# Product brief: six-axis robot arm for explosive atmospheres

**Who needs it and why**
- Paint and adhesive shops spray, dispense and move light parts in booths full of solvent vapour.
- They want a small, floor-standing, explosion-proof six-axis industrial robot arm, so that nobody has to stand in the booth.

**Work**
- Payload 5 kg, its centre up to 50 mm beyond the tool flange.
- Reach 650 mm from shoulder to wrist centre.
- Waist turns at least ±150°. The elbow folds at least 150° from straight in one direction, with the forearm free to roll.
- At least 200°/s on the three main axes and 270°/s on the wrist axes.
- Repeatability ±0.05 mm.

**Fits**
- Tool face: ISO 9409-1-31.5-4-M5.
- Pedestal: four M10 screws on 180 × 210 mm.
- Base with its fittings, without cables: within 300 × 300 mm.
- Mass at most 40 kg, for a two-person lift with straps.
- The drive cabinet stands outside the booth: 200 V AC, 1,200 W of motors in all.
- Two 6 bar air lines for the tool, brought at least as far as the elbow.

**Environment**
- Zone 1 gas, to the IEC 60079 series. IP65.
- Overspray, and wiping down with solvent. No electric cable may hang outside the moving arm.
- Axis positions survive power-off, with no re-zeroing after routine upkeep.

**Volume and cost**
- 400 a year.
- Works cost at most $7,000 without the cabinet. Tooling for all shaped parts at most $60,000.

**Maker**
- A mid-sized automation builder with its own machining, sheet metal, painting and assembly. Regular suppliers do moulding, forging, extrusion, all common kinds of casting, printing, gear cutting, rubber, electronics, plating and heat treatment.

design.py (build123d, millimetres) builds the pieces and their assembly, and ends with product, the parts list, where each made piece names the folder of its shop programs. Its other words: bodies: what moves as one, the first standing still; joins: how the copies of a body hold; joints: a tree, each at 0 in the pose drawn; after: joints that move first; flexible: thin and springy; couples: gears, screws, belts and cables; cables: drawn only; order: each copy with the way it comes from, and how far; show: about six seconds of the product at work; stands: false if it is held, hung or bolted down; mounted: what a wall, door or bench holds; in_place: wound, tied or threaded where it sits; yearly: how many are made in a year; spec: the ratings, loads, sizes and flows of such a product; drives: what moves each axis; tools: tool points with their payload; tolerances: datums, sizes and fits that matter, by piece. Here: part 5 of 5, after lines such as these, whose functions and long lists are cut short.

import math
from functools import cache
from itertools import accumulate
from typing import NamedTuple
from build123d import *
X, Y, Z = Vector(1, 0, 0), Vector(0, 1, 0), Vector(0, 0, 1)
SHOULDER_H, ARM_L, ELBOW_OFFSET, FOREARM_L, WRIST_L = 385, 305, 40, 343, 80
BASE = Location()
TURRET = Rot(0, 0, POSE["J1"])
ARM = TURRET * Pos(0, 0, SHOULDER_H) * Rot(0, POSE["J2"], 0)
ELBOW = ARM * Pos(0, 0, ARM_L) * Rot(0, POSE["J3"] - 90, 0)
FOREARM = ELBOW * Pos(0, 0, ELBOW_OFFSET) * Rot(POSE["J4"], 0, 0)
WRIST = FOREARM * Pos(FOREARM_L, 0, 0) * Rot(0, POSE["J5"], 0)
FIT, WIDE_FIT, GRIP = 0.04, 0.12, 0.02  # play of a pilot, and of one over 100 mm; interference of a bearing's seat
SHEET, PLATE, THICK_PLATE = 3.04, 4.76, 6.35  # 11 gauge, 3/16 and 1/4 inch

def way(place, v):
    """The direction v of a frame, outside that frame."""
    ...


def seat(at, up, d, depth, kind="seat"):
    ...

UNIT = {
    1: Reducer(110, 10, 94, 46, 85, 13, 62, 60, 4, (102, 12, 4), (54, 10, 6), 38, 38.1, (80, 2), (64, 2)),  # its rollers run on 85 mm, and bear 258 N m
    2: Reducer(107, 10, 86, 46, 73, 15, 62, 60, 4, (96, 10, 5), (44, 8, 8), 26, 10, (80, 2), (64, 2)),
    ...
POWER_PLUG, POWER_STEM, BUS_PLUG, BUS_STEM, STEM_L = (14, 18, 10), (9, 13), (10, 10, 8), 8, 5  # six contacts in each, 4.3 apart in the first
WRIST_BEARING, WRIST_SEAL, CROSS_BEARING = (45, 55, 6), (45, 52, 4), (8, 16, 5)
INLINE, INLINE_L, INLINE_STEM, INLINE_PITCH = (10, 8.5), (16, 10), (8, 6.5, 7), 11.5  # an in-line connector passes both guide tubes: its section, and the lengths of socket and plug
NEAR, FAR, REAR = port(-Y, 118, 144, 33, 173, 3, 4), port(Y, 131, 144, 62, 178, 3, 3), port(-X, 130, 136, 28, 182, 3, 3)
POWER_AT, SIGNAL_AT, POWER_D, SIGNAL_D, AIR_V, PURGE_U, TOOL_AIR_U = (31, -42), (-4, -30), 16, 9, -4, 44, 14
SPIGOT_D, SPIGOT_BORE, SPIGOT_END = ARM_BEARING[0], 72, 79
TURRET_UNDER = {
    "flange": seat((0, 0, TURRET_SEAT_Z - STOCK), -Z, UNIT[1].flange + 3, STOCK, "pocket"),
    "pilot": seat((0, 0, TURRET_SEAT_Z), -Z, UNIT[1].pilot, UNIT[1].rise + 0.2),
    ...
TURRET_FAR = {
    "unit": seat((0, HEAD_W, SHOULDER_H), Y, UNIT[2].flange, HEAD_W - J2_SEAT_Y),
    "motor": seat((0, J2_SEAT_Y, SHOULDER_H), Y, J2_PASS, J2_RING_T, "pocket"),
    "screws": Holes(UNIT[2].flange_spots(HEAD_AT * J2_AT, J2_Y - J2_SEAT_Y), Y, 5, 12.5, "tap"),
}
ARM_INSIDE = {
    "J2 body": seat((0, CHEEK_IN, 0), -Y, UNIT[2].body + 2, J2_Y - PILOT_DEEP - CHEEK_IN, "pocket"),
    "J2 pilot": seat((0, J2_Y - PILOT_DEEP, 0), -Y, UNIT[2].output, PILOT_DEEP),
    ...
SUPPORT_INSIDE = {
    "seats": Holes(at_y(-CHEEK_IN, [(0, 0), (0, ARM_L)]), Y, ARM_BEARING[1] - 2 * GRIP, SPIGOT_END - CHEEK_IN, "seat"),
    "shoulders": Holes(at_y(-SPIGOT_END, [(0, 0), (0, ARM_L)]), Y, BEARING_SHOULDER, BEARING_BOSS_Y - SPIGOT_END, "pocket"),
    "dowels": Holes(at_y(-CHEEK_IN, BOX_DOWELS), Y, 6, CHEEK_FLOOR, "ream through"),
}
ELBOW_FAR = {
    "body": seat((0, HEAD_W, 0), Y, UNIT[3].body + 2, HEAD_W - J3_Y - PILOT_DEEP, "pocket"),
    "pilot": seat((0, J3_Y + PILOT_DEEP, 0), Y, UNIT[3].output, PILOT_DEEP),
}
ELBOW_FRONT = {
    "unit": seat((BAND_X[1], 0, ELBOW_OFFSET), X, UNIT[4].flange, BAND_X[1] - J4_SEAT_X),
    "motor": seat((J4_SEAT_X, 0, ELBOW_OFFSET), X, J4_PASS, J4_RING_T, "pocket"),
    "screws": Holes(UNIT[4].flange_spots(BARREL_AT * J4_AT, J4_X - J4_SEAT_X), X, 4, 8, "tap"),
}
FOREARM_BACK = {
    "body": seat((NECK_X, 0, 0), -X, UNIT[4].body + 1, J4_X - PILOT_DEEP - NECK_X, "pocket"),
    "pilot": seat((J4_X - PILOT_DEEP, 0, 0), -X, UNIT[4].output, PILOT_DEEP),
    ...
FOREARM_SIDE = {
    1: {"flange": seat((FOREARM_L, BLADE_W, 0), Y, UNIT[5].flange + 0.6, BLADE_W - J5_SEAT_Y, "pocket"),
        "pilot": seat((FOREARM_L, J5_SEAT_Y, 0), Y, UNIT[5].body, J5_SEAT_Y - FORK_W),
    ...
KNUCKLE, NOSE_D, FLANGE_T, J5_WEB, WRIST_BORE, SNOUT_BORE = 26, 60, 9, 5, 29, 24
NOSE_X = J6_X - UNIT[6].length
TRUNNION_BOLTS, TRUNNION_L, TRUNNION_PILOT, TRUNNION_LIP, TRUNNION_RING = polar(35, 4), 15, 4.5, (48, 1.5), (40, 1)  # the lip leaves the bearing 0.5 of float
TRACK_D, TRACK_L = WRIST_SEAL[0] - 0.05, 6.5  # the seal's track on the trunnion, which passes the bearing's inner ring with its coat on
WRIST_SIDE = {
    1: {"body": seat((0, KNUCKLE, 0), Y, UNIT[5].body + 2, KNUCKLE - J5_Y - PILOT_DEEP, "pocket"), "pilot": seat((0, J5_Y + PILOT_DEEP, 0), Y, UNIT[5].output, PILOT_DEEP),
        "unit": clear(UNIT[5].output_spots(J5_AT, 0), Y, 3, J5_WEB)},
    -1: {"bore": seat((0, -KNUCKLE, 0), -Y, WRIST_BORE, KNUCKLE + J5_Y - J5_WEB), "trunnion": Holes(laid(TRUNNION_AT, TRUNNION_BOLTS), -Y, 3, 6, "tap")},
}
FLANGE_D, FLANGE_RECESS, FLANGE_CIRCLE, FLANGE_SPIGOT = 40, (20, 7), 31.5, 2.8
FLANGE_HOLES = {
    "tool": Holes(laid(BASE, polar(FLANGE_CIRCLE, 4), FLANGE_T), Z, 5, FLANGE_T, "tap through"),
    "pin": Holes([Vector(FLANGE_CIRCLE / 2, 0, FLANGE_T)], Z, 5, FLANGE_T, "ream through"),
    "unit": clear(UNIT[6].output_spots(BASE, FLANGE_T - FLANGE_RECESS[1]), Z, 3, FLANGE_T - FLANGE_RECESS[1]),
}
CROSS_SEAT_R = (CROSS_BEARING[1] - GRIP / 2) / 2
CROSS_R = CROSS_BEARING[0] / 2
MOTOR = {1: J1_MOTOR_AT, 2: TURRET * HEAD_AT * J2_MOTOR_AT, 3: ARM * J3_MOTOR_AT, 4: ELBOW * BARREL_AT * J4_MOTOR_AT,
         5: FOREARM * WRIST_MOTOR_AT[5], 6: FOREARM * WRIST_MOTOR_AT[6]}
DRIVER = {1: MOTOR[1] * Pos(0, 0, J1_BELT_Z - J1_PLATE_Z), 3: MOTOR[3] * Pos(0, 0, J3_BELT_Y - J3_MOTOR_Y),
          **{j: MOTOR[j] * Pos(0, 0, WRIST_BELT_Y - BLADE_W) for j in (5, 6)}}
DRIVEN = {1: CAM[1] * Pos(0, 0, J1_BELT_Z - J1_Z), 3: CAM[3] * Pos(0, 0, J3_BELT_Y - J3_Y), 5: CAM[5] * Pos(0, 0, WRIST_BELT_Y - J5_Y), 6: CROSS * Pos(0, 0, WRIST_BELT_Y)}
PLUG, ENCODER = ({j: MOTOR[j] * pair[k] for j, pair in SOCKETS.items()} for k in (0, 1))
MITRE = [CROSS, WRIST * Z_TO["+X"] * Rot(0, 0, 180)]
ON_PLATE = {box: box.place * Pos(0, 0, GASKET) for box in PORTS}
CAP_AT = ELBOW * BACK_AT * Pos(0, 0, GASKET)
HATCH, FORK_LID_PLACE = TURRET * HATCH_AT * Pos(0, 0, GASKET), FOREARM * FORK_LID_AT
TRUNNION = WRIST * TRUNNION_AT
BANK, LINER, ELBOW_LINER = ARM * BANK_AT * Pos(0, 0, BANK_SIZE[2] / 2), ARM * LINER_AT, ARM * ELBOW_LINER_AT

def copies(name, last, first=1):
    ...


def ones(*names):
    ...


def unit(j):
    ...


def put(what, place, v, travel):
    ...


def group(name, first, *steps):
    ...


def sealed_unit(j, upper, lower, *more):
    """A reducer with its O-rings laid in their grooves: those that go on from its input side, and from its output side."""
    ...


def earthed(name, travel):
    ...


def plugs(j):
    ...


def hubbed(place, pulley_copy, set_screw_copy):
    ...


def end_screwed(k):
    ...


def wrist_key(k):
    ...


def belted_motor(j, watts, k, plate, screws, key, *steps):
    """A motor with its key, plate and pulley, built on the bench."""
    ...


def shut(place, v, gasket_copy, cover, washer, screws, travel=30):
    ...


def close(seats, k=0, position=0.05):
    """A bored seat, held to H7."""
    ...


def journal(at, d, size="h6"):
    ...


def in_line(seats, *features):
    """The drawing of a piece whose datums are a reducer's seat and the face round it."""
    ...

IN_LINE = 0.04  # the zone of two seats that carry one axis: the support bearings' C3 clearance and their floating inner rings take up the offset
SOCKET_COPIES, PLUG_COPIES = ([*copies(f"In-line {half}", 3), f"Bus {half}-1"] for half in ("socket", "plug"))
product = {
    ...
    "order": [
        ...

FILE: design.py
        group("J2 drive", "J2 motor flange-1", put("J2 seat O-ring-1", MOTOR[2], -Z, 10), put("@J2 motor", MOTOR[2], -Z, 40),
              put(copies("J2 motor screw", 4), MOTOR[2], Z, 40), put("@J2 unit", MOTOR[2], Z, 40), put("J2 cam screw-1", MOTOR[2], Z, 50)),
        put("@J2 drive", TURRET, Y, 170), put(copies("J2 flange screw", 10), TURRET, Y, 80), put(plugs(2), TURRET, -X, 60),
        sealed_unit(3, ["Size 20 O-ring-1"], ["Size 20 output O-ring-1"], put("Shaft key-5", DRIVEN[3], X, 50), *hubbed(DRIVEN[3], "J3 driven pulley-1", "J3 set screw-2")),
        group("lower arm", "Lower arm-1", put("@J3 unit", ARM, -Y, 180), put(copies("J3 flange screw", 8), ARM, -Y, 160), put([*copies("Cheek dowel", 2), "Box O-ring-1"], ARM, -Y, 20),
              put(ones("J2 stop pin", "J3 stop pin"), ARM, -Y, 160), put(ones("J2 stop buffer", "J3 stop buffer"), ARM, -Y, 150)),
        put("@lower arm", ARM, Y, 200), put(copies("J2 output screw", 8), ARM, Y, 30),
        belted_motor(3, 200, 1, "J3 motor plate-1", copies("Motor screw", 8, 5), "Shaft key-3", *hubbed(DRIVER[3], "J3 pulley-1", "J3 set screw-1"), put(plugs(3), PLUG[3], Z, 15)),
        put("@J3 motor", ARM, Y, 140), put(copies("J3 plate screw", 4), ARM, Y, 40), {"put": ["J3 belt-1"], "in_place": "wound"},
        put(copies("Tube clip", 2), ARM, Y, 20), put(copies("Tube clip screw", 2), ARM, Y, 20),
        group("elbow", "Elbow housing-1", put("Seal track-2", ELBOW, -Y, 30), *earthed("elbow", 130), put([*copies("Tool air fitting", 4, 3), "Port plug-1"], ELBOW, Z, 20)),
        put("@elbow", ARM, -Y, 170), put(copies("J3 output screw", 8), ARM, -Y, 140),
        group("support", "Support cheek-1", *(put([f"Support outer ring-{k}", f"Support inner ring-{k}"], ARM, Y, 30) for k in (1, 2)), put(copies("Support seal", 2), ARM, Y, 20),
              put("Purge manifold-1", ARM, -Y, 30), put("Manifold screw-1", ARM, -Y, 30), *earthed("lower arm", 30)),
        put("@support", ARM, -Y, 40), put(copies("Cheek screw with thread lock", 4), ARM, -Y, 50),
        put(ones("Shoulder liner", "Elbow liner"), ARM, -Y, 40), put(copies("Liner screw", 4), ARM, -Y, 20),
        sealed_unit(4, ["Size 17 O-ring-1"], ["Size 17 output O-ring-1"]),
        group("J4 drive", "J4 motor flange-1", put("J4 seat O-ring-1", MOTOR[4], -Z, 10), put(["Servo 100 W-1", "Rotor 100 W-1"], MOTOR[4], -Z, 30),
              put(copies("J4 motor screw", 4), MOTOR[4], Z, 30), put("Tube bush-1", MOTOR[4], -Z, 15), put("J4 key-1", MOTOR[4], X, 40), put("@J4 unit", MOTOR[4], Z, 30)),
        put("@J4 drive", ELBOW, X, 100), put(copies("J4 flange screw", 8), ELBOW, X, 60), put(plugs(4), ELBOW, -X, 50),
        group("forearm", "Forearm-1", put("J4 guide tube-1", ELBOW, -X, 60)), put("@forearm", ELBOW, X, 130), put(copies("J4 output screw", 8), FOREARM, X, 310),
        put("J4 end bush-1", ELBOW, -X, 40),
        group("fork lid", "Fork lid-1", put("Fork O-ring-1", FOREARM, -X, 10)), put("@fork lid", FOREARM, X, 160), put(copies("Fork lid screw", 4), FOREARM, X, 160),
        group("wrist body", "Wrist body-1", put("Trunnion O-ring-1", TRUNNION, Z, 10)), put("@wrist body", WRIST, X, 80),
        sealed_unit(5, [], ["J5 case O-ring-1", "Size 14 output O-ring-1"], wrist_key(2)),
        put("@J5 unit", FOREARM, Y, 40), put(copies("J5 flange screw", 6), FOREARM, Y, 20), put(copies("J5 output screw", 10), FOREARM, -Y, 80),
        group("J6 gear", unit(6), put("Size 14 O-ring-1", WRIST, -X, 60), put("Gear shim-2", WRIST, -X, 20), put("Mitre gear-2", WRIST, -X, 20), put("Gear set screw-2", MITRE[1], X, 30)),
        put("@J6 gear", WRIST, X, 60), put("Nose cap-1", WRIST, X, 30), put(copies("Nose screw", 6), WRIST, X, 30), put("Tool flange-1", WRIST, X, 15), put(copies("J6 output screw", 6), WRIST, X, 20),
        put("Trunnion seal-1", FOREARM, -Y, 30),
        # The trunnion takes its bearing on the bench, by the inner ring, against a feeler under its lip. A stepped sleeve on its face and on the outer ring then presses both into the fork
        group("trunnion", "Trunnion-1", put(ones("Trunnion outer ring", "Trunnion inner ring"), FOREARM, Y, 25),
              put(ones("Cross outer ring", "Cross inner ring"), FOREARM, Y, 15), put("Cross sleeve-1", FOREARM, -Y, 20),
              put(["Cross outer ring-2", "Cross inner ring-2"], FOREARM, -Y, 15), put("Cross shaft-1", FOREARM, Y, 40), put("Gear shim-1", FOREARM, Y, 20),
              put("Mitre gear-1", FOREARM, Y, 20), put("Gear set screw-1", MITRE[0], X, 30), put("Cross spacer-1", FOREARM, -Y, 20), wrist_key(4)),
        put("@trunnion", FOREARM, -Y, 50), put(copies("Trunnion screw", 4), FOREARM, -Y, 40), *end_screwed(2), *end_screwed(4),
        belted_motor(5, 50, 1, "Wrist motor plate-1", copies("Wrist motor screw", 2), "Wrist key-1", *end_screwed(1)),
        belted_motor(6, 50, 2, "Wrist motor plate-2", copies("Wrist motor screw", 4, 3), "Wrist key-3", *end_screwed(3)),
        {"put": ones("Shoulder tie", "Elbow tie", "Forearm tie"), "in_place": "tied"},
        put("@J6 motor", FOREARM, -Y, 100), put(copies("Wrist plate screw", 8, 5), FOREARM, -Y, 20), put("@J5 motor", FOREARM, Y, 100), put(copies("Wrist plate screw", 4), FOREARM, Y, 20),
        *({"put": [plugs(j)[k]], "path": [way(PLUG[j], Z) * (STEM_L + 1.5), way(MOTOR[j], side) * 60]} for k, side in ((0, Z), (1, -Z)) for j in (5, 6)),
        *earthed("forearm", 20), {"put": ones("J5 belt", "J6 belt"), "in_place": "wound"},
        put(ones("Harness clamp", "Upper harness clamp", "Connector clamp"), ARM, -Y, 30), put(SOCKET_COPIES, ARM, -Y, 30),
        {"put": PLUG_COPIES, "path": [way(BANK, -Y) * (INLINE_STEM[2] + 0.5), way(ARM, -Y) * 30]},
        put([f"{name} clamp-2" for name in ("Harness", "Upper harness", "Connector")], ARM, -Y, 30), put(copies("Clamp screw", 6), ARM, -Y, 30),
        *({"put": [f"Waist clamp-{k}"], "path": [X * side * 10, -Z * 150]} for k, side in ((1, 1), (2, -1))), put(copies("Clamp spacer screw", 2), BASE, -Z, 150),
        put(copies("Waist clamp screw", 2), BASE, -X, 160), {"put": copies("Waist clamp nut", 2), "path": [X * 10, -Z * 150]},
        *(step for k, side in ((1, Y), (2, -Y)) for step in (
            put(f"Tube clip-{k + 2}", FOREARM, side, 20), put(f"Tube clip screw-{k + 2}", FOREARM, side, 20),
            *shut(FOREARM, side, f"Forearm gasket-{k}", f"Forearm cover-{k}", f"Small serrated washer-{k}", copies("Forearm cover screw", 9 * k, 9 * k - 8)),
            *shut(ARM, side, f"Arm gasket-{k}", "Belt cover-1" if k == 1 else "Cable cover-1", f"Serrated washer-{k + 6}", copies("Arm cover screw", 11 * k, 11 * k - 10)))),
        *shut(CAP_AT, Z, "Elbow gasket-1", "Elbow cap-1", "Serrated washer-6", copies("Elbow cap screw", 4)),
        *shut(HATCH, Z, "Hatch gasket-1", "Turret hatch-1", "Serrated washer-4", copies("Plate screw", 30, 27)),
        group("connector plate", "Connector plate-1", put("Bonding post-1", BASE, -X, 10), put(["Earth stud-1", *copies("Block stud", 2), *copies("Safe block stud", 2)], BASE, X, 10),
              put(ones("Power gland", "Cable gland", "Relief valve"), BASE, -X, 20), put([*copies("Purge fitting", 2), *copies("Tool air fitting", 2)], BASE, -X, 30),
              put("Pressure switch-1", BASE, X, 20), *(put(name, BASE, -X, 20) for name in ones("Bonding lug", "Bonding washer", "Bonding screw")), *earthed("plate", 30),
              put(ones("Terminal block", "Safe terminal block"), BASE, X, 20), put([*copies("Block screw", 2), *copies("Safe block screw", 2)], BASE, X, 50)),
        *shut(BASE, -X, "Connector gasket-1", "@connector plate", "Serrated washer-5", copies("Connector plate screw", 8), 70),
        *(group(f"cell {k}", f"Cell clip-{k}", put(f"Backup cell-{k}", BASE, X, 50)) for k in (1, 2)),
        group("battery plate", "Battery plate-1", put(copies("Board standoff", 6), BASE, -Y, 15), put("Battery board-1", BASE, -Y, 15), put(copies("Board screw", 4), BASE, -Y, 15),
              put("@cell 1", BASE, -Y, 25), put("@cell 2", BASE, -Y, 25), put(copies("Clip screw", 2), BASE, -Y, 25)),
        *shut(BASE, Y, "Battery gasket-1", "@battery plate", "Serrated washer-2", copies("Plate screw", 18, 11)),
        *shut(BASE, -Y, "Access gasket-1", "Access plate-1", "Serrated washer-1", copies("Plate screw", 10)),
        *shut(BASE, -Z, "Bottom gasket-1", "Bottom plate-1", "Serrated washer-3", copies("Plate screw", 26, 19)),
    ],
    "show": [
        {"move": {"J1": -50, "J2": 25, "J3": 5, "J4": -126, "J5": 160}, "seconds": 1.4},
        {"move": {"J1": -50, "J2": -30, "J3": -10, "J4": -126, "J5": 130, "J6": 180}, "seconds": 1.1},
        {"move": {"J1": 125, "J2": 10, "J3": 20, "J4": -36, "J5": 40, "J6": -180}, "seconds": 1.6},
        {"move": {"J1": 70, "J2": 20, "J3": -30, "J4": -180, "J5": 150, "J6": 0}, "seconds": 1},
        {"move": {"J1": 0, "J2": 0, "J3": 0, "J4": 0, "J5": 0, "J6": 0}, "seconds": 1.3},
    ],
    "tolerances": {  # a seat and the bearing opposite it are held to each other: the second set-up is probed off the finished seat
        "Lower arm": {"general": "ISO 2768-mK", "features": [close(ARM_INSIDE["J2 pilot"]), close(ARM_INSIDE["J3 pilot"])]},
        "Support cheek": {"general": "ISO 2768-mK", "features": [close(SUPPORT_INSIDE["seats"], k) for k in (0, 1)]},
        "Turret": in_line(TURRET_FAR["unit"], journal((0, -SPIGOT_END + 5, SHOULDER_H), SPIGOT_D, "h8"), close(TURRET_UNDER["pilot"])),
        "Elbow housing": in_line(ELBOW_FAR["pilot"], journal((0, -SPIGOT_END + 5, 0), SPIGOT_D, "h8"), close(ELBOW_FRONT["unit"])),
        "Forearm": in_line(FOREARM_SIDE[1]["pilot"], close(FOREARM_SIDE[-1]["bearing"], position=IN_LINE), close(FOREARM_BACK["pilot"])),
        "Wrist body": in_line(WRIST_SIDE[1]["pilot"], close(WRIST_SIDE[-1]["bore"], position=IN_LINE), close(seat(X * NOSE_X, X, UNIT[6].pilot, UNIT[6].rise))),
        "Trunnion": {"general": "ISO 2768-fH", "features": [
            journal(Z * TRUNNION_L / 2, WRIST_BEARING[0]), journal(Z * TRACK_L / 2, TRACK_D, "h8"), journal(-Z * TRUNNION_PILOT / 2, WRIST_BORE - FIT),
            *(journal(Z * z, 2 * CROSS_SEAT_R, "H6") for z in (-TRUNNION_PILOT / 2, TRUNNION_L - CROSS_BEARING[2] / 2)),
            # The cross bearings' shoulders match the sleeve between their inner rings, so that the pulley's screw doesn't load the balls
            *({"at": Vector(CROSS_SEAT_R - 0.5, 0, z), "place": 0.02} for z in (CROSS_BEARING[2] - TRUNNION_PILOT, TRUNNION_L - CROSS_BEARING[2]))]},
        "Cross shaft": {"general": "ISO 2768-fH", "features": [journal(Z * (KNUCKLE + TRUNNION_PILOT), 2 * CROSS_R)]},
        "Tool flange": {"general": "ISO 2768-fH", "features": [
            journal(Z * FLANGE_T / 2, FLANGE_D, "h8"), close(seat(Z * FLANGE_T, Z, *FLANGE_RECESS)), close(FLANGE_HOLES["pin"])]},
        "together": [["Lower arm", "Support cheek"]],
    },
    "stands": False,
    "mounted": ["Base-1"],
    "spec": {
        "grams": 35000, "volts": 200, "watts": 1200, "ip": 65,
        "flows": [{"of": "air", "bar": 0.2, "bore": 4, **{mouth: (ON_PLATE[REAR] * Pos(u, AIR_V, PLATE + 8)).position for mouth, u in (("in", PURGE_U), ("out", -PURGE_U))}}],
        "mates": [["Tool flange-1", f"PCD {FLANGE_CIRCLE}"]],
    },
}
